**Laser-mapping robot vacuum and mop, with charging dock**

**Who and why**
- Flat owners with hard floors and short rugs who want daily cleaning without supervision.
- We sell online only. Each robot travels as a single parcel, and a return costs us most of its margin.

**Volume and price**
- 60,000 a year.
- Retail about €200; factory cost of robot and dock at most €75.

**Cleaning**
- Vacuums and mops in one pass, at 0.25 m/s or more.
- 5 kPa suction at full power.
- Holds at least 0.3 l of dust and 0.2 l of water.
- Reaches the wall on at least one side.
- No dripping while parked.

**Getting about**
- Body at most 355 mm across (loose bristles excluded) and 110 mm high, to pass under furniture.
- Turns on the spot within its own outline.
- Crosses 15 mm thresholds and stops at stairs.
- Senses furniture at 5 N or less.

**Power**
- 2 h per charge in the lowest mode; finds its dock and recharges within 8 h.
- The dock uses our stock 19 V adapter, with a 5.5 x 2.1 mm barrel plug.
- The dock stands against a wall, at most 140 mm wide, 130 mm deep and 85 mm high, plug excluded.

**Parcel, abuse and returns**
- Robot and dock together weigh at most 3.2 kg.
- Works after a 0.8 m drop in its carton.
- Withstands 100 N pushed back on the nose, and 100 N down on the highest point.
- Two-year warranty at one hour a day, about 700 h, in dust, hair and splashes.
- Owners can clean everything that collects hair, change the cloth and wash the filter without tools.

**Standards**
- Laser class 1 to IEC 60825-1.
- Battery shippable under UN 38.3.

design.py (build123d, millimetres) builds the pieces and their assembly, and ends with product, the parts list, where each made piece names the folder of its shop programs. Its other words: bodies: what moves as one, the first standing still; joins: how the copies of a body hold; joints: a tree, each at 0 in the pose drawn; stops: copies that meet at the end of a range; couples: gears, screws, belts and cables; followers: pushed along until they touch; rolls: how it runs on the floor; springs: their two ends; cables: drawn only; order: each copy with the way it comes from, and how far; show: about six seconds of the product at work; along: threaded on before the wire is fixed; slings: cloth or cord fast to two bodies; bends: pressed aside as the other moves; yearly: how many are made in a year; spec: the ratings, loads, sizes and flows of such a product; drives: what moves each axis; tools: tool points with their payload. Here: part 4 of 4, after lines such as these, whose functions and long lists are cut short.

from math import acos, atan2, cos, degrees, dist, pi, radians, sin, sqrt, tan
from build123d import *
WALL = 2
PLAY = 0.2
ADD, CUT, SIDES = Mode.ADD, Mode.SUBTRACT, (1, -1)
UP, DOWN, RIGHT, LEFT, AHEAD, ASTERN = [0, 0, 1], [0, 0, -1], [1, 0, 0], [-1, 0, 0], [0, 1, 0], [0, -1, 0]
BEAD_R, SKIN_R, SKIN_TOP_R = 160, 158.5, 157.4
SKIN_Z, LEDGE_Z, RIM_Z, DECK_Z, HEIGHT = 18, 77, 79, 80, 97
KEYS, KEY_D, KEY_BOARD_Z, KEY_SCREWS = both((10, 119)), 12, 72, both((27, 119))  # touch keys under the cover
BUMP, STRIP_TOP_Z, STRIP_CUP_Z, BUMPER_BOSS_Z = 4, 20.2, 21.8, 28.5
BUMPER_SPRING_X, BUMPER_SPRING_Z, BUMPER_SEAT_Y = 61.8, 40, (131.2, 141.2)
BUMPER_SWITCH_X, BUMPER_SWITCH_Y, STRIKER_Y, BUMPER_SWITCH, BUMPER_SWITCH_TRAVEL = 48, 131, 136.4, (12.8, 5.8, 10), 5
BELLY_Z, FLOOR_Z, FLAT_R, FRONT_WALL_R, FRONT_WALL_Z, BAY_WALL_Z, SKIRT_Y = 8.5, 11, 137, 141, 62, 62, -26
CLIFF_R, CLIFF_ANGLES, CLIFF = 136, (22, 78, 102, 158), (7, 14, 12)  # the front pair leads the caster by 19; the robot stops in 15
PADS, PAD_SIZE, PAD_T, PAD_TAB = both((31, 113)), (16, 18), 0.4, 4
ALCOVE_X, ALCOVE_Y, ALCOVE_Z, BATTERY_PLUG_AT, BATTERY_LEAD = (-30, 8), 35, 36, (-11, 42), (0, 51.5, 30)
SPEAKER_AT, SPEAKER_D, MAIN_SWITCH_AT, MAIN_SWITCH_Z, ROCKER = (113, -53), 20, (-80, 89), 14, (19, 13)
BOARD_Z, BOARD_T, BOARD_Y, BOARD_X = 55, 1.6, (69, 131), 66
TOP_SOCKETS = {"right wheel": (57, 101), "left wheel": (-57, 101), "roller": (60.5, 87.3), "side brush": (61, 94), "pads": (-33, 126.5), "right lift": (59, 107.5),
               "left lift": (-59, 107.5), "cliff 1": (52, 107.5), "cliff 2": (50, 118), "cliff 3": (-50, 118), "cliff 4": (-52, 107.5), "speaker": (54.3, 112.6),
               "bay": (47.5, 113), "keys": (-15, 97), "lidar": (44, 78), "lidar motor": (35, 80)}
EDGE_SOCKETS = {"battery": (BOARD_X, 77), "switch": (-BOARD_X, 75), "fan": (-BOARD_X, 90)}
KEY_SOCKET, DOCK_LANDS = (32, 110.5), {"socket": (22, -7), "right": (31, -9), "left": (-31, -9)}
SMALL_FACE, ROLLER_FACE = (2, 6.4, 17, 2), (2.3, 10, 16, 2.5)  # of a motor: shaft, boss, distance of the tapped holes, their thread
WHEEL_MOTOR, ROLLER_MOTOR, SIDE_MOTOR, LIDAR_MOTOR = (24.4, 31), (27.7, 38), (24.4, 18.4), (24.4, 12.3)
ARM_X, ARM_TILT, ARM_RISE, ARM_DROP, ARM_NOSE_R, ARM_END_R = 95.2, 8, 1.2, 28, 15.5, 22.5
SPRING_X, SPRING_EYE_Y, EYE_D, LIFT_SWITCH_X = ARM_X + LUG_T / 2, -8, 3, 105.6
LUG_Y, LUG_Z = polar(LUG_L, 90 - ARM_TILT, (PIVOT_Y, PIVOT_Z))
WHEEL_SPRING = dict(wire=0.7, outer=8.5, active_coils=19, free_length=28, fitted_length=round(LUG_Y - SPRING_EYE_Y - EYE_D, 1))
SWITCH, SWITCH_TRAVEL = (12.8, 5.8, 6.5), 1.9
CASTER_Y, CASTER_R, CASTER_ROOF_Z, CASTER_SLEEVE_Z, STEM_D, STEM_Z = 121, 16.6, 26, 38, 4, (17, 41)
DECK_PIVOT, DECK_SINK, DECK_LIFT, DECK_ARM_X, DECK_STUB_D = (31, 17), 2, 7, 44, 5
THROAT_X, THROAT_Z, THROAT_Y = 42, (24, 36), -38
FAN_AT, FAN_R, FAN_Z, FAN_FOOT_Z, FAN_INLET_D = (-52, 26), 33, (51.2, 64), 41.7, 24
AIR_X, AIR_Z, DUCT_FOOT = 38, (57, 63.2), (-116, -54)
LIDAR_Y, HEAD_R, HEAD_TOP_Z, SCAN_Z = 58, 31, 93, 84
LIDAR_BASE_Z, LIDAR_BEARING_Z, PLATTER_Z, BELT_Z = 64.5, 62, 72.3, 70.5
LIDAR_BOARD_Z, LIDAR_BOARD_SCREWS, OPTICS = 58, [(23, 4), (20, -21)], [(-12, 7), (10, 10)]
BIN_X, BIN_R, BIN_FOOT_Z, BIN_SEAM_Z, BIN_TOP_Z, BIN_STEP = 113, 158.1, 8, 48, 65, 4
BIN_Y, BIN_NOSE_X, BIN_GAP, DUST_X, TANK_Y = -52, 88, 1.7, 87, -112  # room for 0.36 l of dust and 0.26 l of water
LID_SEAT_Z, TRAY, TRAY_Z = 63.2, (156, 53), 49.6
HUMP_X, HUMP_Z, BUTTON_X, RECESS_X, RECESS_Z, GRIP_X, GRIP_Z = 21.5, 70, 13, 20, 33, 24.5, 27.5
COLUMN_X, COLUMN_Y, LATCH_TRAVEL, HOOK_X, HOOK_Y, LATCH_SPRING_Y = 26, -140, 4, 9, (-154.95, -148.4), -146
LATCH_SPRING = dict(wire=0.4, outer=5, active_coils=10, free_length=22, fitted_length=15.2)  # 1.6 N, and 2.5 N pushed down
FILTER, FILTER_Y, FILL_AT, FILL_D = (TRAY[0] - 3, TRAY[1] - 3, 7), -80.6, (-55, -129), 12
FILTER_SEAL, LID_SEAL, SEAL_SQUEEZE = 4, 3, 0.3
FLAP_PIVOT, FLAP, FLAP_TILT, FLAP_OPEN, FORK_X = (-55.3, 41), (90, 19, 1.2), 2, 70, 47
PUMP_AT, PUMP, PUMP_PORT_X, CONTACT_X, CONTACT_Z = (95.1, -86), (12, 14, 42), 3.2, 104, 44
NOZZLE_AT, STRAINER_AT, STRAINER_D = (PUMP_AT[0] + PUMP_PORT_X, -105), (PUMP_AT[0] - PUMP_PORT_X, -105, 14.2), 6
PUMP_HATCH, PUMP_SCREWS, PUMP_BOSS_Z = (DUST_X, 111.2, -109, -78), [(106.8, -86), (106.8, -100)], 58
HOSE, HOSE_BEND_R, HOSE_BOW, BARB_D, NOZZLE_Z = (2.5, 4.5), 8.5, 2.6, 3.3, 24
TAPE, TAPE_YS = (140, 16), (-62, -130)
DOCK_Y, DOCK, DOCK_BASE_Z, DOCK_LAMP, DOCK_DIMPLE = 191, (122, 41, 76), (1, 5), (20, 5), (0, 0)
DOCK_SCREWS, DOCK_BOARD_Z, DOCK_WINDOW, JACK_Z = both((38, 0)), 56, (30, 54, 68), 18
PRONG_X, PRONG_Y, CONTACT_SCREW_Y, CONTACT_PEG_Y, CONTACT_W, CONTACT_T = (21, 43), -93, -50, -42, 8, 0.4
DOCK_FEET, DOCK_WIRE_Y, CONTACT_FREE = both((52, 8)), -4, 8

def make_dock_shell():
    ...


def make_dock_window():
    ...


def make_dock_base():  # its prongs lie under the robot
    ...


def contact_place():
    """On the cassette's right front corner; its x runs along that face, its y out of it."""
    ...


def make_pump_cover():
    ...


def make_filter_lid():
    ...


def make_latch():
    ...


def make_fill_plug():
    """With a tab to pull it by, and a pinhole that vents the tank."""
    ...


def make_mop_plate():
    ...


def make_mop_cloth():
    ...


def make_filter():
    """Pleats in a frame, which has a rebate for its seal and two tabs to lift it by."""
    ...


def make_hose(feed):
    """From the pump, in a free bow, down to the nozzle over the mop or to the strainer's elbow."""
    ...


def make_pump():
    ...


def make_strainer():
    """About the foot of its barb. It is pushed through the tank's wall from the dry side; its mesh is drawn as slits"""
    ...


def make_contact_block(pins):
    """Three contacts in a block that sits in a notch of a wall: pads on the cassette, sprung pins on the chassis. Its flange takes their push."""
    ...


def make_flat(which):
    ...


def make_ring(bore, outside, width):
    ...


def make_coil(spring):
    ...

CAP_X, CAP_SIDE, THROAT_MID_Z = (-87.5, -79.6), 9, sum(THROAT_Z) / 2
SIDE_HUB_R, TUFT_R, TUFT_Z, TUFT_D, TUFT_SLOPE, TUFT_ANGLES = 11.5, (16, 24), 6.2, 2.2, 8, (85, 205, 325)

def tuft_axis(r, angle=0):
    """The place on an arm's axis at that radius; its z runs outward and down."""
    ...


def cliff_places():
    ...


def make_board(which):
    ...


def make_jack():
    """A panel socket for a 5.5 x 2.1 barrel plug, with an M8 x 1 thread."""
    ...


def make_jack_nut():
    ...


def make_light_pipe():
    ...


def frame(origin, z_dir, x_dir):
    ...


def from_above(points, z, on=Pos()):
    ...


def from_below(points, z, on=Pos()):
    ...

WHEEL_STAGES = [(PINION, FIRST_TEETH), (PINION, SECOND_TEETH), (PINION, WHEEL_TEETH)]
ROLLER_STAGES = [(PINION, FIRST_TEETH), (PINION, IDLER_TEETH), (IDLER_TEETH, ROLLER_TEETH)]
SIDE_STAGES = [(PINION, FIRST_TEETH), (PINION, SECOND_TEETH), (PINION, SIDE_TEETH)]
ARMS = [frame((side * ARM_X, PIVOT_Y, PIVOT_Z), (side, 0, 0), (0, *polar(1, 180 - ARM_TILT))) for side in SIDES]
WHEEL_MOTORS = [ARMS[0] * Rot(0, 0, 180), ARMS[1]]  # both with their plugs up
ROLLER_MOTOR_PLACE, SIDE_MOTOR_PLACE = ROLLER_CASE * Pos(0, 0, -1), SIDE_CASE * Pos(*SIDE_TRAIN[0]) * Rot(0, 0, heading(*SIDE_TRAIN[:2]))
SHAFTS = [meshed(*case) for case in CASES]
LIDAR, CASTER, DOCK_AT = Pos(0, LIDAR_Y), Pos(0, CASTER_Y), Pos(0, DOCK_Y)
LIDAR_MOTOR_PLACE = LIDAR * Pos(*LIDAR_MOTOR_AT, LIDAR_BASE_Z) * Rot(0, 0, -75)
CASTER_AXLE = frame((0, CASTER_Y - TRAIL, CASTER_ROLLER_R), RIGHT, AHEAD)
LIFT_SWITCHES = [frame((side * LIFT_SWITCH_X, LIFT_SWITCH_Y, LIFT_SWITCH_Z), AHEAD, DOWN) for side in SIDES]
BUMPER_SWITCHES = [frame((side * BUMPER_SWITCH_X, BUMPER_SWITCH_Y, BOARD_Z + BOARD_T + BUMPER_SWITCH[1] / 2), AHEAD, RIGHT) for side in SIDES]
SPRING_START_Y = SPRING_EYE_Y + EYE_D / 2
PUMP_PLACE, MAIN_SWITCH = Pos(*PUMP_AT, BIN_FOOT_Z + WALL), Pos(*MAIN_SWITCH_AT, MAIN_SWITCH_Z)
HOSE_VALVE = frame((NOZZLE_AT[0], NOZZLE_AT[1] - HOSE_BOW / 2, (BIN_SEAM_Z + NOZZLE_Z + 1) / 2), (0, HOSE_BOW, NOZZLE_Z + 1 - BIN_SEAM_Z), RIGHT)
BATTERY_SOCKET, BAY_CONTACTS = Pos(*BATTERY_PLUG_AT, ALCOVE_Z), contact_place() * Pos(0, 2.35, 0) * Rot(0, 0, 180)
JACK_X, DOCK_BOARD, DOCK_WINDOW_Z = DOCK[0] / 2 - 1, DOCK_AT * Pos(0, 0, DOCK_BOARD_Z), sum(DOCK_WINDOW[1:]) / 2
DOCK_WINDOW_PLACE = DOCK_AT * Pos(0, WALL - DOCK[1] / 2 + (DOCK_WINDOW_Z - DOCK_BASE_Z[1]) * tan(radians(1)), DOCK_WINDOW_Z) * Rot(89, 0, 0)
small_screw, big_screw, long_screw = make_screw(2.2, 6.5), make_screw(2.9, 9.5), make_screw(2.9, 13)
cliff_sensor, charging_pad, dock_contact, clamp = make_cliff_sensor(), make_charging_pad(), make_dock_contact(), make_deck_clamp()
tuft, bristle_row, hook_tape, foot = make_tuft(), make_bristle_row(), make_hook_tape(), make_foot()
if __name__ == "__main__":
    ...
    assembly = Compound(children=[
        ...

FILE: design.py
        Pos(0, FILTER_Y, TRAY_Z) * make_filter(),  # Filter-1
        Pos(0, FILTER_Y, TRAY_Z) * make_flat("filter"),  # Filter seal-1
        Pos(0, FILTER_Y, LID_SEAT_Z - LID_SEAL) * make_flat("lid"),  # Lid seal-1
        Pos() * make_filter_lid(),  # Filter lid-1
        Pos() * make_latch(),  # Latch-1
        Pos(0, LATCH_SPRING_Y, RECESS_Z) * make_coil(LATCH_SPRING),  # Latch spring-1
        Pos(*FILL_AT) * make_fill_plug(),  # Fill plug-1
        PUMP_PLACE * make_pump(),  # Pump-1
        Pos() * make_hose(False),  # Suction hose-1
        Pos() * make_hose(True),  # Feed hose-1
        HOSE_VALVE * make_ring(1.8, BARB_D, 8),  # Hose valve-1
        Pos(*STRAINER_AT) * make_strainer(),  # Strainer-1
        Pos() * make_pump_cover(),  # Pump cover-1
        *[place * small_screw for place in from_above(PUMP_SCREWS, PUMP_BOSS_Z + 1.5)],  # Pump screw
        contact_place() * make_contact_block(0.1),  # Cassette contacts-1
        Pos() * make_mop_plate(),  # Mop plate-1
        *[Pos(0, y, 0) * hook_tape for y in TAPE_YS],  # Hook tape
        Pos() * make_mop_cloth(),  # Mop cloth-1

        DOCK_AT * make_dock_base(),  # Dock base-1
        DOCK_AT * make_dock_shell(),  # Dock shell-1
        DOCK_WINDOW_PLACE * make_dock_window(),  # Dock window-1
        DOCK_BOARD * make_board("dock"),  # Dock board-1
        *[place * long_screw for place in from_below(DOCK_SCREWS, DOCK_BOARD_Z - WALL, DOCK_AT)],  # Dock screw
        *[Pos(x, DOCK_Y) * dock_contact for x, _ in PADS],  # Dock contact
        *[place * small_screw for place in from_below([(x, CONTACT_SCREW_Y) for x, _ in PADS], DOCK_BASE_Z[1] - 1.8 - CONTACT_T, DOCK_AT)],  # Contact screw
        frame((JACK_X, DOCK_Y, JACK_Z), RIGHT, UP) * make_jack(),  # Dock socket-1
        frame((JACK_X - 2.6, DOCK_Y, JACK_Z), LEFT, UP) * make_jack_nut(),  # Socket nut-1
        DOCK_AT * Pos(*DOCK_LAMP) * make_light_pipe(),  # Light pipe-1
        *[place * foot for place in from_above(DOCK_FEET, DOCK_BASE_Z[0], DOCK_AT)],  # Dock foot
    ])


# ---------------------------------------------------------------- product

WHITE, BLACK, GREY, SMOKE, TEAL = "#f1efea plastic", "#141416 plastic", "#2a2b2e plastic", "#47423f plastic", "#1d6472 plastic"
NATURAL, POM = "#e6e0cf plastic", "acetal (POM)"


def made(material, finish, *names, **more):
    return {name: {"folder": name.lower().replace(" ", "_"), "material": material, "finish": finish, **more} for name in names}


def standard(size, *names):
    return {name: {"bought": size} for name in names}


def unit(what, name, finish, grams, **more):
    return {name: {"bought": what, "finish": finish, "grams": grams, **more}}


def motor(what, name, grams, shaft, face=SMALL_FACE, pitch=0.4):
    tapped = [{"male": False, "d": face[3], "pitch": pitch, "from": [0, y, 0], "to": [0, y, -3.5]} for y in (face[2] / 2, -face[2] / 2)]
    what += ", with a flat and a knurl on its shaft"
    return unit(what, name, "zinc steel", grams - shaft, threads=tapped) | unit(what, name + " rotor", "steel", shaft)


def n(name, *numbers):
    """Copies of a piece by their numbers."""
    return [f"{name}-{k}" for k in numbers]


def one(*names):
    return [f"{name}-1" for name in names]


def upto(name, count, first=1):
    return n(name, *range(first, first + count))


def point(place, x=0, y=0, z=0):
    return [round(v, 3) for v in (place * Pos(x, y, z)).position]


def put(copies, way=None, travel=40, **more):
    step = {"put": [copies] if isinstance(copies, str) else copies, **more}
    return step | {"from": way, "travel": travel} if way else step


def group(name, *steps):
    return {"group": name, "steps": list(steps)}


def hinge(name, on, at, axis, **more):
    return {"name": name, "type": "hinge", "on": on, "moves": name, "at": list(at), "axis": axis, **more}


def slide(name, on, at, axis, travel, **more):
    return {"name": name, "type": "slide", "on": on, "moves": name, "at": list(at), "axis": axis, "range": travel, **more}


def back(way):
    return [-v for v in way]


pieces = {
    **made("ABS", WHITE, "Top cover", "Upper shell", "Bumper", "Turret cap"),
    **made("ABS", GREY, "Chassis", "Bumper strip", "Battery cover", "Right wheel housing", "Left wheel housing", "Brush deck", "Deck clamp"),
    **made("PA6-GF30", GREY, "Right arm case", "Left arm case", "Arm lid", "Roller gear case", "Roller gear lid", "Side gear case", "Side gear lid"),
    **made("ABS", "#8b8e93 plastic", "Inlet duct", "Inlet duct lid", "Outlet duct", "Outlet duct lid", "Wheel hub", "Roller core", "Brush guard"),
    **made("ABS", BLACK, "Mop plate", "Dock base", "Dock shell"),
    **made("PC-ABS", BLACK, "Lidar base", "Lidar rotor"),
    **made("PC-ABS", TEAL, "Lidar hood"),
    **made("PC", SMOKE, "Bin tub", "Bin top", "Filter lid", "Pump cover"),
    **made("PP", BLACK, "Dust flap"),
    **made("PC", "#1c1014 plastic", "Bumper window", "Dock window"),
    **made(POM, "white plastic", "First gear", "Wheel gear", "Side brush gear", "Roller gear", "Roller cap", "Lidar pulley"),
    **made(POM, BLACK, "Latch", "Caster roller"),
    **made("PA6", NATURAL, "Motor pinion", "Roller pinion", "Second gear", "Idler gear", "Roller drive end", "Roller idle end"),
    **made("PA6", "#8b8e93 plastic", "Caster fork", "Side brush hub"),
    **made("TPE", "black rubber", "Tyre"),
    **made("TPE", "#1d6472 rubber", "Roller blades"),
    **made("rubber EPDM", "black rubber", "Guard lip", "Fan mount"),
    **made("silicone", "grey rubber", "Bellows", "Fill plug", "Brush grip"),
    **made("foam", "black foam", "Dirt seal", "Air seal", "Fan seal", "Filter seal", "Lid seal", "Battery pad", "Key pad"),
    **made("felt", "grey felt", "Felt seal"),
    **made("fabric", "white fabric", "Mop cloth"),
    **made("stainless steel 304", "stainless steel", "Wheel spring", "Bumper spring", "Latch spring", "Caster stem"),
    **made("mild steel S235", "zinc steel", "Ballast"),
    **made("brass C260", "nickel", "Charging pad", set=True),
    **made("phosphor bronze", "nickel", "Dock contact", flexible=True),
    **made("FR4", "green", "Main board", "Key board", "Dock board"),
    **standard("TAPPING 2.9x32", "Ballast screw"),
    **standard("TAPPING 2.9x13", "Cover screw", "Dock screw"),
    **standard("TAPPING 2.9x9.5", "Wheel screw", "Housing screw", "Fan screw", "Lidar screw"),
    **standard("TAPPING 2.2x9.5", "Arm screw", "Roller case screw", "Side case screw"),
    **standard("TAPPING 2.2x6.5", "Turret screw", "Key board screw", "Bumper screw", "Clamp screw", "Roller drive screw", "Side drive screw",
               "Side brush screw", "Duct screw", "Head screw", "Base module screw", "Board screw", "Battery screw", "Contact screw", "Pump screw"),
    **standard("ISO7045 M2x5", "Motor screw", "Lidar motor screw"),  # motor screws are bought with a locking patch
    **standard("ISO7045 M2.5x6", "Roller motor screw"),
    **standard("ISO2338 2x14", "Gear pin"),
    **standard("ISO2338 3x18", "Caster pin"),
    **standard("ISO2338 3x16", "Roller pin"),
    **standard("DIN6799 3.2", "Caster clip"),
    **standard("BEARING 6800", "Output bearing outer ring", "Output bearing inner ring"),
    **standard("BEARING 6804", "Lidar bearing outer ring", "Lidar bearing inner ring"),
    **standard("JACK 5.5x2.1", "Dock socket"),
    **standard("ISO4035 M8x1", "Socket nut"),
    **standard("FOOT 8x1", "Dock foot"),
    **motor("DC motor 370, 12 V 6 W, 4900 rpm, with Hall encoder", "Wheel motor", 58, 2),
    **motor("DC motor 385, 14.4 V 12 W, 10200 rpm", "Roller motor", 72, 1, ROLLER_FACE, 0.45),
    **motor("DC motor 310, 12 V 1.5 W, 7000 rpm", "Side motor", 28, 0.5),
    **motor("DC motor 300, 5 V 0.4 W, 1500 rpm", "Lidar motor", 21, 0.4),
    **unit("brushless DC motor with centrifugal fan and driver, 14.4 V 40 W, 32000 rpm, 5 kPa", "Blower", "light grey plastic", 120),
    **unit("brushless DC motor with centrifugal fan and driver, 14.4 V 40 W, 32000 rpm, 5 kPa", "Impeller", "white plastic", 35),
    **unit("right-angle detector switch 30 V 0.1 A, 0.2 N, trips at 0.6 of 5 mm travel", "Bumper switch", "black plastic", 0.7),
    **unit("right-angle detector switch 30 V 0.1 A, 0.2 N, trips at 0.6 of 5 mm travel", "Bumper switch plunger", "red plastic", 0.1),
    **unit("microswitch with leads 30 V 0.1 A, 2 mm travel", "Lift switch", "black plastic", 0.7),
    **unit("microswitch with leads 30 V 0.1 A, 2 mm travel", "Lift switch plunger", "red plastic", 0.1),
    **unit("snap-in rocker switch 15 x 21, 24 V 10 A", "Main switch", "black plastic", 4),
    **unit("lithium-ion battery pack 4S 18650, 14.4 V 3200 mAh, with protection board, fuse and thermistor", "Battery", "blue plastic", 205),
    **unit("latching panel socket, 3 poles, 10 A", "Battery socket", "black plastic", 1),
    **unit("latching cable plug, 3 poles, 10 A", "Battery plug", "black plastic", 1),
    **unit("infrared reflex sensor module 3.3 V", "Cliff sensor", "black plastic", 2),
    **unit("speaker 20 mm, 8 ohm 1 W", "Speaker", "black plastic", 5),
    **unit("laser triangulation range module 5 V, class 1, with pick-up coil and data diode", "Range module", "black plastic", 32),
    **unit("lidar base module 5 V, with power coil, data receiver and slotted speed sensor", "Lidar base module", "green plastic", 12),
    **unit("O-ring drive belt 65 x 1.5", "Lidar belt", "black rubber", 0.5, material="rubber NBR"),
    **unit("micro diaphragm pump 5 V 0.5 W, 10 kPa, with check valves", "Pump", "white plastic", 15),
    **unit("silicone hose 2.5 x 4.5, 40 long", "Suction hose", "white rubber", 0.5, material="silicone", tube=HOSE[1]),
    **unit("silicone hose 2.5 x 4.5, 40 long, with a sprung valve inside that opens at 3 kPa", "Feed hose", "white rubber", 0.5, material="silicone", tube=HOSE[1]),
    **unit("silicone hose 2.5 x 4.5, 40 long, with a sprung valve inside that opens at 3 kPa", "Hose valve", "white plastic", 0.1),
    **unit("push-in elbow strainer for a 6 mm hole, with sealing lips and 0.2 mm mesh", "Strainer", "white plastic", 0.4),
    **unit("pad connector, 3 poles, gold plated, 2 A", "Cassette contacts", "black plastic", 1),
    **unit("spring pin connector, 3 poles, gold plated, 2 A", "Bay contacts", "black plastic", 1),
    **unit("washable three-layer HEPA filter 153 x 50 x 7, with pull tabs", "Filter", "white plastic", 14),
    **unit("nylon bristle strip", "Bristle row", "black plastic", 2, material="PA6"),
    **unit("nylon bristle tuft", "Tuft", "black plastic", 0.3, material="PA6", flexible=True),
    **unit("self-adhesive hook tape with its sew-on loop tape, 16 wide", "Hook tape", "black fabric", 1, material="fabric"),
    **unit("light pipe 3 mm", "Light pipe", "clear", 0.2, material="PC"),
}

DOCK_COPIES = one("Dock base", "Dock shell", "Dock window", "Dock board", "Dock socket", "Socket nut", "Light pipe") + [
    copy for name in ("Dock screw", "Dock contact", "Contact screw", "Dock foot") for copy in n(name, 1, 2)]

bodies = {
    "frame": ["Chassis-1"],
    "bumper": one("Bumper", "Bumper window", "Bumper strip") + upto("Bumper screw", 6),
    "caster": one("Caster fork", "Caster stem", "Caster clip", "Caster pin"),
    "caster roller": one("Caster roller"),
    "deck": one("Brush deck", "Roller gear case", "Roller gear lid", "Roller motor", "Roller cap", "Brush guard", "Guard lip") + upto("Roller case screw", 3)
    + n("Roller drive screw", 1, 2) + n("Roller motor screw", 1, 2) + n("Gear pin", 5, 6) + ["Output bearing outer ring-3"],
    "roller": one("Roller gear", "Roller core", "Roller blades", "Roller drive end", "Roller idle end", "Roller pin", "Felt seal") + n("Bristle row", 1, 2) + ["Output bearing inner ring-3"],
    "roller idler": one("Idler gear"), "roller first gear": ["First gear-3"], "roller motor": one("Roller motor rotor", "Roller pinion"),
    "side brush": one("Side brush gear", "Side brush hub", "Brush grip", "Side brush screw") + upto("Tuft", 3),
    "side second gear": ["Second gear-3"], "side first gear": ["First gear-4"], "side motor": ["Side motor rotor-1", "Motor pinion-3"],
    "fan": one("Impeller"),
    "lidar": one("Lidar rotor", "Lidar bearing inner ring", "Range module", "Lidar hood") + upto("Head screw", 4),
    "lidar motor": one("Lidar motor rotor", "Lidar pulley"),
    "cassette": one("Bin tub", "Bin top", "Filter", "Filter seal", "Filter lid", "Lid seal", "Latch spring", "Fill plug", "Pump", "Suction hose", "Feed hose", "Hose valve", "Cassette contacts",
                    "Strainer", "Pump cover", "Mop plate", "Mop cloth") + n("Hook tape", 1, 2) + n("Pump screw", 1, 2),
    "latch": one("Latch"),
    "flap": one("Dust flap"),
    "dock": DOCK_COPIES,
}

joints = [
    slide("bumper", "frame", (0, BEAD_R, 45), ASTERN, [0, BUMP]),
    hinge("caster", "frame", (0, CASTER_Y, CASTER_ROOF_Z), UP),
    hinge("caster roller", "caster", point(CASTER_AXLE), LEFT),
    hinge("deck", "frame", (0, *DECK_PIVOT), LEFT, range=[-DECK_SINK, DECK_LIFT], holds_by="load", lifted=True),  # a level floor carries it at 0; it sinks only over a dip
    *[hinge(name, "deck", point(place, z=7), LEFT) for name, place in zip(("roller motor", "roller first gear", "roller idler", "roller"), SHAFTS[2])],
    *[hinge(name, "frame", point(place, z=7), UP) for name, place in zip(("side motor", "side first gear", "side second gear", "side brush"), SHAFTS[3])],
    hinge("fan", "frame", (*FAN_AT, FAN_Z[0]), UP),
    hinge("lidar", "frame", (0, LIDAR_Y, LIDAR_BEARING_Z + 3.5), UP),
    hinge("lidar motor", "frame", point(LIDAR_MOTOR_PLACE), UP),
    slide("cassette", "frame", (0, -100, SKIN_Z), ASTERN, [0, 115], comes_out=True, after={"latch": LATCH_TRAVEL}),
    slide("latch", "cassette", (0, -150, 57), DOWN, [0, LATCH_TRAVEL]),
    hinge("flap", "cassette", (0, *FLAP_PIVOT), LEFT, range=[0, FLAP_OPEN], holds_by="load"),
    slide("dock", "frame", (0, DOCK_Y, DOCK_BASE_Z[1]), AHEAD, [0, 350], loose=True),
]

stops = [
    {"joint": "bumper", "at": 0, "between": ["Bumper strip-1", "Chassis-1"]},
    {"joint": "bumper", "at": BUMP, "between": ["Bumper strip-1", "Chassis-1"]},
    {"joint": "deck", "at": -DECK_SINK, "between": ["Brush deck-1", "Chassis-1"]},
    {"joint": "deck", "at": DECK_LIFT, "between": ["Brush deck-1", "Chassis-1"]},
    {"joint": "flap", "at": 0, "between": ["Dust flap-1", "Bin tub-1"]},
    {"joint": "latch", "at": 0, "between": ["Latch-1", "Bin top-1"]},
    {"joint": "latch", "at": LATCH_TRAVEL, "between": ["Latch-1", "Bin tub-1"]},
]


def geared(names, copies, stages):
    """Each shaft of a train, motor first, follows the next."""
    return [{"follows": names[k], "drive": names[k + 1], "ratio": -driven / driver, "between": copies[k:k + 2]} for k, (driver, driven) in enumerate(stages)][::-1]


couples = [
    *geared(["roller motor", "roller first gear", "roller idler", "roller"], ["Roller pinion-1", "First gear-3", "Idler gear-1", "Roller gear-1"], ROLLER_STAGES),
    *geared(["side motor", "side first gear", "side second gear", "side brush"], ["Motor pinion-3", "First gear-4", "Second gear-3", "Side brush gear-1"], SIDE_STAGES),
    {"follows": "lidar motor", "drive": "lidar", "between": ["Lidar pulley-1", "Lidar rotor-1"], "belt": "Lidar belt-1"},
]

# Hexagons carry the torque of wheels and side brush; their screws only keep the wheels and the brush's grip on, and lock in the threads that they form.
# Teeth and pins are greased before each case is shut, which lets an acetal bore bear five times what it would dry.
# Wheel: 3 mN m x 56 x 0.85. Roller: 9 mN m x 8.2 x 0.85. Side brush: 0.9 mN m x 47 x 0.8. Lidar: 1 mN m x 4.5 x 0.9.
drives = [
    {"joint": "roller", "by": one("Roller motor", "Roller motor rotor"), "rated": 0.06, "peak": 0.25, "speed": 7500},
    {"joint": "side brush", "by": one("Side motor", "Side motor rotor"), "rated": 0.03, "peak": 0.12, "speed": 900},
    {"joint": "fan", "by": one("Blower", "Impeller"), "rated": 0.009, "peak": 0.018, "speed": 192000},
    {"joint": "lidar", "by": one("Lidar motor", "Lidar motor rotor"), "rated": 0.004, "peak": 0.01, "speed": 1980},
]

springs = [{"copy": "Latch spring-1", "from": ["cassette", [0, LATCH_SPRING_Y, RECESS_Z]], "to": ["latch", [0, LATCH_SPRING_Y, BIN_SEAM_Z + PLAY]]}]

joins = [
    ["Bumper window-1", "Bumper-1", "weld"], ["Dock window-1", "Dock shell-1", "weld"], ["Bin top-1", "Bin tub-1", "weld"],  # all welds are ultrasonic
    ["Inlet duct lid-1", "Inlet duct-1", "weld"], ["Outlet duct lid-1", "Outlet duct-1", "weld"],
    ["Caster stem-1", "Caster fork-1", "press"], ["Caster pin-1", "Caster fork-1", "snap"], ["Caster clip-1", "Caster stem-1", "snap"],
    *[[f"Gear pin-{2 * k + i}", case, "press"] for k, case in enumerate(one("Right arm case", "Left arm case", "Roller gear case", "Side gear case")) for i in (1, 2)],
    ["Roller pinion-1", "Roller motor rotor-1", "press"], ["Motor pinion-3", "Side motor rotor-1", "press"], ["Lidar pulley-1", "Lidar motor rotor-1", "press"],
    ["Output bearing outer ring-3", "Roller gear case-1", "press"], ["Output bearing inner ring-3", "Roller gear-1", "press"],
    ["Lidar bearing outer ring-1", "Lidar base-1", "press"], ["Lidar bearing inner ring-1", "Lidar rotor-1", "press"],
    ["Roller blades-1", "Roller core-1", "overmould"], *[["Roller blades-1", row, "overmould"] for row in n("Bristle row", 1, 2)],
    ["Roller drive end-1", "Roller core-1", "press"], ["Roller idle end-1", "Roller core-1", "press"], ["Roller pin-1", "Roller idle end-1", "press"],
    ["Brush guard-1", "Brush deck-1", "snap"], ["Guard lip-1", "Brush guard-1", "glue"],
    ["Bellows-1", "Brush deck-1", "press"], ["Bellows-1", "Chassis-1", "press"],
    *[[tuft, "Side brush hub-1", "glue"] for tuft in upto("Tuft", 3)], ["Brush grip-1", "Side brush hub-1", "press"],
    ["Air seal-1", "Inlet duct-1", "glue"], ["Dirt seal-1", "Chassis-1", "glue"], ["Fan seal-1", "Blower-1", "glue"],
    ["Filter seal-1", "Filter-1", "glue"], ["Lid seal-1", "Filter lid-1", "glue"], ["Battery pad-1", "Chassis-1", "glue"],
    *[[key, "Key board-1", "glue"] for key in n("Key pad", 1, 2)],
    *[[copy, "Chassis-1", "snap"] for copy in upto("Cliff sensor", 4) + one("Main switch", "Battery socket")], ["Bay contacts-1", "Chassis-1", "press"], ["Speaker-1", "Chassis-1", "glue"],
    ["Battery plug-1", "Battery socket-1", "press"],  # its latch isn't drawn
    *[[copy, "Chassis-1", "stake"] for copy in n("Charging pad", 1, 2)],  # their tabs are folded over
    *[[copy, "Main board-1", "solder"] for copy in n("Bumper switch", 1, 2)],
    ["Filter lid-1", "Bin top-1", "snap"], ["Fill plug-1", "Bin top-1", "press"], ["Pump-1", "Bin tub-1", "press"], ["Cassette contacts-1", "Bin tub-1", "press"],
    ["Suction hose-1", "Pump-1", "press"], ["Feed hose-1", "Pump-1", "press"], ["Feed hose-1", "Bin tub-1", "press"], ["Hose valve-1", "Feed hose-1", "press"],
    ["Strainer-1", "Bin tub-1", "press"], ["Suction hose-1", "Strainer-1", "press"],
    ["Mop plate-1", "Bin tub-1", "snap"], *[[tape, other, how] for tape in n("Hook tape", 1, 2) for other, how in (("Mop plate-1", "glue"), ("Mop cloth-1", "sew"))],
    ["Light pipe-1", "Dock shell-1", "glue"], *[[copy, "Dock base-1", "glue"] for copy in n("Dock foot", 1, 2)],
]

followers, arm_steps = [], []
for k, (side, name) in enumerate(zip(SIDES, ("right", "left")), 1):
    arm, case, housing, out = f"{name} arm", f"{name.title()} arm case-1", f"{name.title()} wheel housing-1", [side, 0, 0]
    shafts = [f"{name} {part}" for part in ("motor", "first gear", "second gear", "wheel")]
    gears = [f"{piece}-{k}" for piece in ("Motor pinion", "First gear", "Second gear", "Wheel gear")]
    can, rotor, lid, hub, tyre, screw, outer, inner = (f"{piece}-{k}" for piece in (
        "Wheel motor", "Wheel motor rotor", "Arm lid", "Wheel hub", "Tyre", "Wheel screw", "Output bearing outer ring", "Output bearing inner ring"))
    pins, motor_bolts, lid_screws = upto("Gear pin", 2, 2 * k - 1), upto("Motor screw", 2, 2 * k - 1), upto("Arm screw", 4, 4 * k - 3)
    lift, bump = f"{name} lift switch", f"{name} bumper switch"
    bodies |= {arm: [case, lid, can, outer, *pins, *motor_bolts, *lid_screws], shafts[0]: [rotor, gears[0]], shafts[1]: [gears[1]], shafts[2]: [gears[2]],
               shafts[3]: [gears[3], hub, tyre, screw, inner], lift: [f"Lift switch plunger-{k}"], bump: [f"Bumper switch plunger-{k}"]}
    joints += [hinge(arm, "frame", point(ARMS[k - 1], z=7), RIGHT, range=[-ARM_RISE, ARM_DROP], lifted=True),
               *[hinge(shaft, arm, point(place, z=7), LEFT) for shaft, place in zip(shafts, SHAFTS[k - 1])],
               slide(lift, "frame", point(LIFT_SWITCHES[k - 1]), ASTERN, [0, SWITCH_TRAVEL]),
               slide(bump, "frame", point(BUMPER_SWITCHES[k - 1]), ASTERN, [0, BUMPER_SWITCH_TRAVEL])]
    stops += [{"joint": arm, "at": at, "between": [case, housing]} for at in (-ARM_RISE, ARM_DROP)]
    followers += [{"joint": lift, "between": [f"Lift switch plunger-{k}", case], "toward": -1}, {"joint": bump, "between": [f"Bumper switch plunger-{k}", "Bumper-1"], "toward": -1}]
    couples += geared(shafts, gears, WHEEL_STAGES)
    drives += [{"joint": shafts[3], "by": [can, rotor], "rated": 0.14, "peak": 0.55, "speed": 520}]
    springs += [{"copy": f"Wheel spring-{k}", "from": ["frame", [side * SPRING_X, SPRING_START_Y, LUG_Z]], "to": [arm, [side * SPRING_X, SPRING_START_Y + WHEEL_SPRING["fitted_length"], LUG_Z]]},
                {"copy": f"Bumper spring-{k}", "from": ["frame", [side * BUMPER_SPRING_X, BUMPER_SEAT_Y[0], BUMPER_SPRING_Z]], "to": ["bumper", [side * BUMPER_SPRING_X, BUMPER_SEAT_Y[1], BUMPER_SPRING_Z]]}]
    joins += [[gears[0], rotor, "press"], [outer, lid, "press"], [inner, gears[3], "press"], [tyre, hub, "overmould"], [f"Lift switch-{k}", housing, "press"]]
    arm_steps += [
        group(f"{name} wheel", put(hub), put(tyre, out)),
        group(arm, put(case), put(pins, out), put([can, rotor], back(out)), put(motor_bolts, out), put(gears[0], out), put(gears[1], out), put(gears[3], out), put(gears[2], out),
              put(lid, out), put(lid_screws, out), put([outer, inner], out), put(f"@{name} wheel", out), put(screw, out)),
        put(f"@{arm}", UP, 90),
        group(f"{name} housing", put(housing), put([f"Lift switch-{k}", f"Lift switch plunger-{k}"], UP)),
        put(f"@{name} housing", UP, 70), put(upto("Housing screw", 3, 3 * k - 2), UP), put(f"Wheel spring-{k}", UP),
    ]

order = [
    put("Chassis-1"),
    put(n("Charging pad", 1, 2), DOWN), put(upto("Cliff sensor", 4), UP, 60), put("Speaker-1", UP, 60), put("Main switch-1", DOWN), put("Bay contacts-1", UP),
    put("Battery socket-1", DOWN, 50), put("Battery pad-1", DOWN, 50),
    group("caster roller", put("Caster roller-1"), put("Caster pin-1", RIGHT)),
    group("caster", put("Caster fork-1"), put("Caster stem-1", DOWN), put("@caster roller", DOWN)),
    put("@caster", DOWN, 50), put("Caster clip-1", LEFT, 10),
    group("roller", put("Roller core-1"), put(n("Bristle row", 1, 2), RIGHT, 160), put("Roller blades-1", RIGHT, 160), put("Roller drive end-1", RIGHT), put("Roller idle end-1", LEFT),
          put("Roller pin-1", LEFT), put("Felt seal-1", LEFT), put("Roller cap-1", LEFT)),
    group("roller drive", put("Roller gear case-1"), put(n("Gear pin", 5, 6), RIGHT), put(["Output bearing outer ring-3", "Output bearing inner ring-3"], RIGHT),
          put(one("Roller motor", "Roller motor rotor"), LEFT), put(n("Roller motor screw", 1, 2), RIGHT), put("Roller pinion-1", RIGHT), put("First gear-3", RIGHT), put("Idler gear-1", RIGHT),
          put("Roller gear-1", RIGHT), put("Roller gear lid-1", RIGHT), put(upto("Roller case screw", 3), RIGHT)),
    group("guard", put("Brush guard-1"), put("Guard lip-1", AHEAD, 10)),
    group("deck", put("Brush deck-1"), put("@roller", DOWN, 60), put("@roller drive", RIGHT, 60), put(n("Roller drive screw", 1, 2), RIGHT), put("@guard", DOWN), put("Bellows-1", ASTERN)),
    put("@deck", UP, 90), put("Deck clamp-1", path=[[0, 0, 3], [0, 16, 0], [0, 0, 60]]), put("Deck clamp-2", UP, 60), put(upto("Clamp screw", 4), DOWN),
    *arm_steps,
    group("side drive", put("Side gear case-1"), put(n("Gear pin", 7, 8), DOWN), put(one("Side motor", "Side motor rotor"), UP), put(n("Motor screw", 5, 6), DOWN),
          put("Motor pinion-3", DOWN), put("First gear-4", DOWN), put("Side brush gear-1", DOWN), put("Second gear-3", DOWN), put("Side gear lid-1", DOWN), put(upto("Side case screw", 3), DOWN)),
    put("@side drive", UP, 70), put(upto("Side drive screw", 3), UP, 60), put("Ballast-1", UP, 50), put(n("Ballast screw", 1, 2), UP, 60),
    group("inlet", put("Inlet duct-1"), put("Inlet duct lid-1", UP), put("Air seal-1", ASTERN)),
    group("outlet", put("Outlet duct-1"), put("Outlet duct lid-1", UP)),
    group("air", put(one("Blower", "Impeller")), put("@outlet", ASTERN), put("Fan seal-1", UP), put("@inlet", UP), put(n("Duct screw", 1, 2), UP)),
    put(upto("Fan mount", 3), UP), put("@air", UP, 60), put(upto("Fan screw", 4), DOWN, 50), put("Dirt seal-1", ASTERN, 130),
    group("board", put("Main board-1"), *[put([f"Bumper switch-{k}", f"Bumper switch plunger-{k}"], UP) for k in (1, 2)]),
    put("@board", UP), put(upto("Board screw", 4), UP),
    group("head", put("Lidar rotor-1"), put("Range module-1", UP), put(n("Head screw", 1, 2), UP)),
    group("lidar", put("Lidar base-1"), put(one("Lidar bearing outer ring", "Lidar bearing inner ring"), UP), put(one("Lidar motor", "Lidar motor rotor"), DOWN),
          put(n("Lidar motor screw", 1, 2), UP), put("Lidar pulley-1", UP), put("@head", UP), put("Lidar belt-1", in_place="wound"), put("Lidar hood-1", UP), put(n("Head screw", 3, 4), UP),
          put("Lidar base module-1", DOWN), put(n("Base module screw", 1, 2), DOWN)),
    put("@lidar", UP, 50), put(upto("Lidar screw", 3), UP),
    put("Bumper strip-1", path=[[0, 0, 3], [0, 170, 0]]),
    group("bumper", put("Bumper-1"), put("Bumper window-1", ASTERN, 20)),
    put(n("Bumper spring", 1, 2), AHEAD), put("@bumper", AHEAD, 190), put(upto("Bumper screw", 6), DOWN),
    group("pump", put("Pump-1"), put("Suction hose-1", ASTERN), put(["Feed hose-1", "Hose valve-1"], ASTERN)),
    group("filter", put("Filter-1"), put("Filter seal-1", DOWN)),
    group("filter lid", put("Filter lid-1"), put("Lid seal-1", DOWN)),
    group("cassette", put("Bin tub-1"), put("Dust flap-1", UP), put("Cassette contacts-1", UP), put("Latch spring-1", UP), put("Latch-1", UP), put("Bin top-1", UP),
          put("Strainer-1", path=[[0, 12, 0], [0, 0, 60]]), put("@pump", UP, 60), put("Pump cover-1", UP), put(n("Pump screw", 1, 2), UP),
          put("Fill plug-1", UP), put("@filter", UP), put("@filter lid", UP)),
    put("@cassette", ASTERN, 130), put("Upper shell-1", UP, 80),
    group("keys", put("Key board-1"), put(n("Key pad", 1, 2), UP)),
    group("cover", put("Top cover-1"), put("Turret cap-1", DOWN), put(upto("Turret screw", 3), DOWN), put("@keys", DOWN), put(n("Key board screw", 1, 2), DOWN)),
    put("@cover", UP), put(upto("Cover screw", 6), DOWN, 80),
    put("Battery-1", DOWN, 50), put("Battery plug-1", DOWN), put("Battery cover-1", DOWN), put(upto("Battery screw", 4), DOWN),
    group("side brush", put("Side brush hub-1"), *[put(f"Tuft-{k}", list(tuft_axis(0, a).z_dir)) for k, a in enumerate(TUFT_ANGLES, 1)]),
    put("Brush grip-1", DOWN), put("Side brush screw-1", DOWN), put("@side brush", DOWN),
    group("mop", put("Mop plate-1"), put(n("Hook tape", 1, 2), DOWN), put("Mop cloth-1", DOWN)),
    put("@mop", DOWN),
    group("dock top", put("Dock shell-1"), put("Dock window-1", path=[[0, 2.4, 0], [0, 0, -80]]), put("Dock socket-1", RIGHT), put("Socket nut-1", path=[[-12, 0, 0], [0, 0, -40]]), put("Light pipe-1", UP)),
    group("dock", put("Dock base-1"), put(n("Dock contact", 1, 2), DOWN), put(n("Contact screw", 1, 2), DOWN), put(n("Dock foot", 1, 2), DOWN), put("Dock board-1", UP),
          put("@dock top", UP, 90), put(n("Dock screw", 1, 2), DOWN, 70)),
    put("@dock", AHEAD, 90),
]


def end(place, at, way, body="frame"):
    """A cable's end on a piece, and the way that it leaves there."""
    return [body, point(place, *at), [round(b - a, 3) for a, b in zip(point(place), point(place, *way))]]


def top_socket(name, x=0, tall=False):
    return end(Pos(*TOP_SOCKETS[name], BOARD_Z + BOARD_T), (x, 0, 5.7 if tall else 3.6), UP)

def edge_socket(name, way, z, aside=0, depth=0):
    return end(Pos(*EDGE_SOCKETS[name], BOARD_Z + BOARD_T), (-aside * way[1] - depth * way[0], aside * way[0] - depth * way[1], z), way)


def tag(place, size, side, way, body="frame"):
    """One of a motor's two solder tags."""
    return [body, point(place, side * (size[0] / 2 - 3.5), 0, -size[1] - 1.5), way]


def cable(d, colour, start, finish, *way):
    """From one end to the other through the points of its way, which lie on the first end's body."""
    line = [Vector(*p) for p in (start[1], *way, finish[1])]
    headings = [((b - a).normalized() + (c - b).normalized()).normalized() for a, b, c in zip(line, line[1:], line[2:])]
    between = [[start[0], list(p), [round(v, 3) for v in heading]] for p, heading in zip(way, headings)]
    return {"d": d, "finish": f"{colour} rubber", "through": [start, *between, [*finish[:2], back(finish[2])]]}


# Rails: battery 14.4 V, 10 A, enough for every motor stalled, through the main switch, which cuts every drive; 5 V 2 A and, for the mapping computer, 3.3 V 2 A from
# step-down converters; 3.3 V 0.6 A from the regulator; dock 19 V 0.6 A, through contacts and pads to the charger (0.51 A, 16.8 V).
# In standby the controller switches off computer, scanner, amplifier, encoders and cliff sensors.
# Wheel motors: a DRV8871 each, held to 0.85 A; their Hall encoders: timer inputs; both in the six-core wheel cable, on a 2 A plug.
# Roller motor: a DRV8870, held to 3 A, with a 2 W shunt; two wires on a 3 A plug.
# Side brush motor (0.4 A stalled, with shunt and resettable fuse), lidar motor and pump (5 V, 0.1 A): an AO3400A each, two wires.
# Fan (14.4 V, 2.8 A): its own driver, four cores with PWM and speed. Lidar base module (5 V, 0.3 A): the computer's serial input, four cores.
# Cliff sensors (3.3 V): analogue inputs, three cores each. Lift switches: inputs that stop the wheels, two cores each.
# Bumper switches and dock receivers sit on the main board. Speaker: PAM8302A, two cores. Keys: a supply lead and a signal lead.
# Bay contacts: two wires for the pump, and one that tells whether the cassette is in, by a link in it. The range module is fed through coils.
# The leads of battery, scanner and keys lie in loops, so that each can be lifted out before it is unplugged.
# Each cable with several cores is drawn as one strand, and its plug at the board is left out
cables = [
    cable(1.6, "red", end(Pos(*BATTERY_LEAD), (3, 0, 0), DOWN), end(BATTERY_SOCKET, (-3, 0, -12), DOWN),
          (-7, 53, 16), (-26, 53, 13), (-27, 44, 13), (-17, 40, 17)),  # battery to its plug
    cable(1, "white", end(Pos(*BATTERY_LEAD), (0, 0, 0), DOWN), end(BATTERY_SOCKET, (0, 0, -12), DOWN), (-3, 49, 19), (-14, 50, 19), (-26, 45, 23), (-21, 37, 17)),
    cable(1.6, "black", end(Pos(*BATTERY_LEAD), (-3, 0, 0), DOWN), end(BATTERY_SOCKET, (3, 0, -12), DOWN),
          (-7, 52, 23), (-25, 49, 19), (-26, 40, 15), (-14, 37, 14)),
    cable(1.6, "red", edge_socket("battery", RIGHT, 5.5, -4, 4), end(BATTERY_SOCKET, (-3, 0, 9), UP),
          (72, 71, 55), (65, 61, 43), (36, 50, 46), (-5, 46, 55)),  # battery socket
    cable(1, "white", edge_socket("battery", RIGHT, 5.5, 0, 4), end(BATTERY_SOCKET, (0, 0, 9), UP), (74, 69, 55), (65, 62, 47), (34, 51, 46), (1, 47, 52)),
    cable(1.6, "black", edge_socket("battery", RIGHT, 5.5, 4, 4), end(BATTERY_SOCKET, (3, 0, 9), UP), (75, 78, 56), (67, 58, 43), (38, 48, 48), (2, 43, 55)),
    cable(2, "red", edge_socket("switch", LEFT, 5.5, -2), end(MAIN_SWITCH, (3.5, 0, 18), UP), (-76, 81, 56), (-77, 88, 43)),  # main switch
    cable(2, "red", edge_socket("switch", LEFT, 5.5, 2), end(MAIN_SWITCH, (-3.5, 0, 18), UP), (-78, 79, 55), (-82, 86, 44)),
    cable(2.6, "black", edge_socket("fan", LEFT, 3.5), end(Pos(*FAN_AT), (0, 18, 37.5), AHEAD), (-79, 91, 50), (-70, 89, 29), (-57, 66, 30)),  # fan
    cable(2, "black", top_socket("lidar"), end(LIDAR, (2, 0, LIDAR_BOARD_Z - 1.7), RIGHT),
          (48, 71, 70), (52, 57, 63), (40, 52, 54), (22, 56, 53)),  # lidar base module
    cable(1.2, "red", top_socket("lidar motor", -0.7), tag(LIDAR_MOTOR_PLACE, LIDAR_MOTOR, -1, AHEAD),
          (40, 75, 68), (48, 66, 64), (41, 44, 56), (23, 29, 52)),  # lidar motor
    cable(1.2, "black", top_socket("lidar motor", 0.7), tag(LIDAR_MOTOR_PLACE, LIDAR_MOTOR, 1, AHEAD), (42, 77, 69), (50, 58, 64), (41, 44, 53), (22, 21, 50)),
    cable(2.5, "black", top_socket("right wheel", tall=True), end(WHEEL_MOTORS[0], (0, 10.4, -WHEEL_MOTOR[1] - 3.3), AHEAD, "right arm"),
          (61, 98, 71), (73, 89, 72), (89, 73, 69), (80, 54, 68), (64, 53, 56)),  # right wheel
    cable(2.5, "black", top_socket("left wheel", tall=True), end(WHEEL_MOTORS[1], (0, 10.4, -WHEEL_MOTOR[1] - 3.3), AHEAD, "left arm"),
          (-62, 100, 71), (-80, 97, 71), (-92, 83, 69), (-85, 70, 57), (-67, 62, 48)),  # left wheel
    cable(1.6, "red", top_socket("roller", -1.25, True), tag(ROLLER_MOTOR_PLACE, ROLLER_MOTOR, -1, AHEAD, "deck"),
          (58, 76, 72), (54, 54, 63), (37, 41, 59)),  # roller motor
    cable(1.6, "black", top_socket("roller", 1.25, True), tag(ROLLER_MOTOR_PLACE, ROLLER_MOTOR, 1, AHEAD, "deck"), (61, 79, 71), (54, 60, 61), (33, 37, 44)),
    cable(1.2, "black", top_socket("side brush", -1, True), tag(SIDE_MOTOR_PLACE, SIDE_MOTOR, 1, RIGHT), (67, 92, 70), (75, 89, 61), (60, 88, 51)),  # side brush motor
    cable(1.2, "red", top_socket("side brush", 1, True), tag(SIDE_MOTOR_PLACE, SIDE_MOTOR, -1, RIGHT), (75, 84, 68), (74, 81, 53), (59, 75, 50)),
    cable(1.4, "red", top_socket("pads", -1, True), end(Pos(*PADS[1]), (0, 7, FLOOR_Z + PAD_T), UP),
          (-34, 133, 69), (-34, 141, 63), (-32, 127, 39)),  # charging pads
    cable(1.4, "black", top_socket("pads", 1, True), end(Pos(*PADS[0]), (0, 7, FLOOR_Z + PAD_T), UP),
          (-29, 132, 69), (-22, 141, 60), (-11, 126, 47), (13, 124, 42), (28, 122, 26)),
    cable(1.6, "grey", top_socket("right lift"), end(LIFT_SWITCHES[0], (0, 0, -SWITCH[2] - 1.5), ASTERN),
          (68, 95, 72), (100, 75, 68), (115, 60, 65), (121, 41, 68)),  # lift switches
    cable(1.6, "grey", top_socket("left lift"), end(LIFT_SWITCHES[1], (0, 0, -SWITCH[2] - 1.5), AHEAD),
          (-73, 105, 72), (-98, 82, 67), (-115, 55, 67), (-120, 38, 67)),
    cable(1.6, "white", top_socket("cliff 1"), end(cliff_places()[0], (0, 0, FLOOR_Z + CLIFF[2] + 3), UP),
          (61, 107, 70), (78, 103, 69), (103, 85, 61), (122, 61, 47)),  # cliff sensors
    cable(1.6, "white", top_socket("cliff 2"), end(cliff_places()[1], (0, 0, FLOOR_Z + CLIFF[2] + 3), UP), (57, 120, 69), (66, 123, 63), (59, 121, 44)),
    cable(1.6, "white", top_socket("cliff 3"), end(cliff_places()[2], (0, 0, FLOOR_Z + CLIFF[2] + 3), UP), (-59, 124, 70), (-69, 124, 59), (-49, 123, 43)),
    cable(1.6, "white", top_socket("cliff 4"), end(cliff_places()[3], (0, 0, FLOOR_Z + CLIFF[2] + 3), UP),
          (-64, 105, 70), (-96, 91, 61), (-124, 62, 47)),
    cable(1, "red", top_socket("speaker", -0.7), end(Pos(*SPEAKER_AT), (-3, 0, FLOOR_Z + 5.5), UP),
          (66, 104, 67), (83, 64, 66), (90, 4, 64), (101, -39, 49)),  # speaker
    cable(1, "black", top_socket("speaker", 0.7), end(Pos(*SPEAKER_AT), (3, 0, FLOOR_Z + 5.5), UP),
          (65, 109, 68), (85, 68, 66), (90, 2, 67), (106, -43, 51)),
    cable(1, "red", end(PUMP_PLACE, (3, 0, PUMP[2] + 2), AHEAD, "cassette"), end(contact_place(), (3.5, -4, 0), ASTERN, "cassette"),
          (92, -78, 53), (93, -75, 46)),  # pump
    cable(1, "black", end(PUMP_PLACE, (-3, 0, PUMP[2] + 2), AHEAD, "cassette"), end(contact_place(), (0, -4, 0), ASTERN, "cassette"), (91, -76, 53), (96, -73, 46)),
    cable(1, "blue", end(PUMP_PLACE, (3, 0, PUMP[2] + 1), RIGHT, "cassette"), end(contact_place(), (-3.5, -4, 0), ASTERN, "cassette"),
          (103, -82, 55), (97, -74, 57), (92, -72, 49)),  # link
    cable(2, "black", end(DOCK_BOARD, (*DOCK_LANDS["socket"], 0), DOWN, "dock"), ["dock", [JACK_X - 11, DOCK_Y, JACK_Z + 3.25], UP], (37, 183, 40)),  # dock socket
    cable(1.4, "black", end(DOCK_BOARD, (*DOCK_LANDS["right"], 0), DOWN, "dock"), end(DOCK_AT, (PADS[0][0], DOCK_WIRE_Y, DOCK_BASE_Z[1] - 1.8), UP, "dock"),
          (31, 179, 30)),  # dock contacts
    cable(1.4, "red", end(DOCK_BOARD, (*DOCK_LANDS["left"], 0), DOWN, "dock"), end(DOCK_AT, (PADS[1][0], DOCK_WIRE_Y, DOCK_BASE_Z[1] - 1.8), UP, "dock"),
          (-31, 184, 29)),
    cable(1.1, "red", top_socket("bay", -1.25), end(BAY_CONTACTS, (-3.5, -4, 0), ASTERN),
          (56, 97, 71), (72, 52, 71), (88, 2, 70), (107, -41, 60), (116, -56, 50)),  # bay contacts
    cable(1.1, "black", top_socket("bay"), end(BAY_CONTACTS, (0, -4, 0), ASTERN), (55, 105, 69), (69, 56, 69), (87, 1, 68), (108, -43, 57), (114, -53, 49)),
    cable(1.1, "blue", top_socket("bay", 1.25), end(BAY_CONTACTS, (3.5, -4, 0), ASTERN), (43, 110, 72), (63, 58, 68), (86, 4, 72), (101, -34, 61), (110, -51, 51)),
    cable(1.4, "red", top_socket("keys", -1.9), end(Pos(*KEY_SOCKET, KEY_BOARD_Z + BOARD_T), (0, -1.9, 1.8), RIGHT),
          (-8, 98, 69), (21, 97, 66), (58, 94, 65), (70, 107, 66), (53, 112, 73)),  # keys
    cable(1.6, "white", top_socket("keys", 1.25), end(Pos(*KEY_SOCKET, KEY_BOARD_Z + BOARD_T), (0, 1.25, 1.8), RIGHT),
          (-4, 103, 71), (22, 97, 63), (57, 92, 68), (64, 105, 68), (53, 115, 71)),
]

product = {
    "name": "Laser-mapping robot vacuum and mop with charging dock",
    "yearly": 60000,
    "pieces": pieces, "bodies": bodies, "joins": joins, "joints": joints, "stops": stops, "couples": couples, "followers": followers, "drives": drives, "springs": springs,
    "cables": cables, "tools": [{"on": "Bin tub-1", "at": [0, TANK_Y - 10, 30], "payload_kg": 0.3}],  # a full tank, and dust
    "slings": [["Bellows-1", "frame", "deck"]],
    "bends": [[tuft, other] for tuft in upto("Tuft", 3) for other in one("Tyre", "Caster roller", "Dock base")],
    "rolls": {"along": AHEAD, "wheels": [["right wheel", "Tyre-1"], ["left wheel", "Tyre-2"], ["caster roller", "Caster roller-1"]]},
    "order": order,
    "show": [
        {"move": {"lidar": 540}, "seconds": 0.6, "steady": True},
        {"move": {"roll": -350, "dock": 350, "caster": 180, "lidar": 2160, "side brush": 720, "roller": 1800, "fan": 3600, "flap": FLAP_OPEN}, "seconds": 2, "steady": True},
        {"move": {"roll": -150, "dock": 150, "caster": 360, "lidar": 3420, "side brush": 1260, "roller": 3240, "fan": 6480, "deck": DECK_LIFT}, "seconds": 1.5, "steady": True},
        {"move": {"bumper": BUMP, "lidar": 3780, "deck": 0}, "seconds": 0.4},
        {"move": {"bumper": 0, "lidar": 3960, "flap": 0, "latch": LATCH_TRAVEL}, "seconds": 0.4},
        {"move": {"cassette": 100}, "seconds": 0.8},
        {"move": {"right arm": ARM_DROP, "left arm": ARM_DROP}, "seconds": 0.6},
    ],
    "spec": {"grams": 2800, "size": [2 * BEAD_R, None, HEIGHT], "volts": 14.4, "watts": 18, "run_hours": 2,
             "flows": [{"of": "air", "bar": 0.05, "in": [0, THROAT_Y + 4, THROAT_MID_Z], "out": [-135, -56, AIR_Z[0]], "open": {"flap": FLAP_OPEN}, "bore": 6},
                       {"of": "water", "bar": 0.1, "in": [FILL_AT[0], FILL_AT[1], 40], "out": [*NOZZLE_AT, FLOOR_Z], "bore": 1}],
             "loads": [{"on": "Bumper-1", "newtons": 100, "way": ASTERN, "at": [0, BEAD_R, 22]}, {"on": "Turret cap-1", "newtons": 100, "way": DOWN, "at": [0, LIDAR_Y, HEIGHT]}],
             "work": [{"drive": "latch", "by": "finger", "out": "latch", "travel": LATCH_TRAVEL, "newtons": 2}]},
}
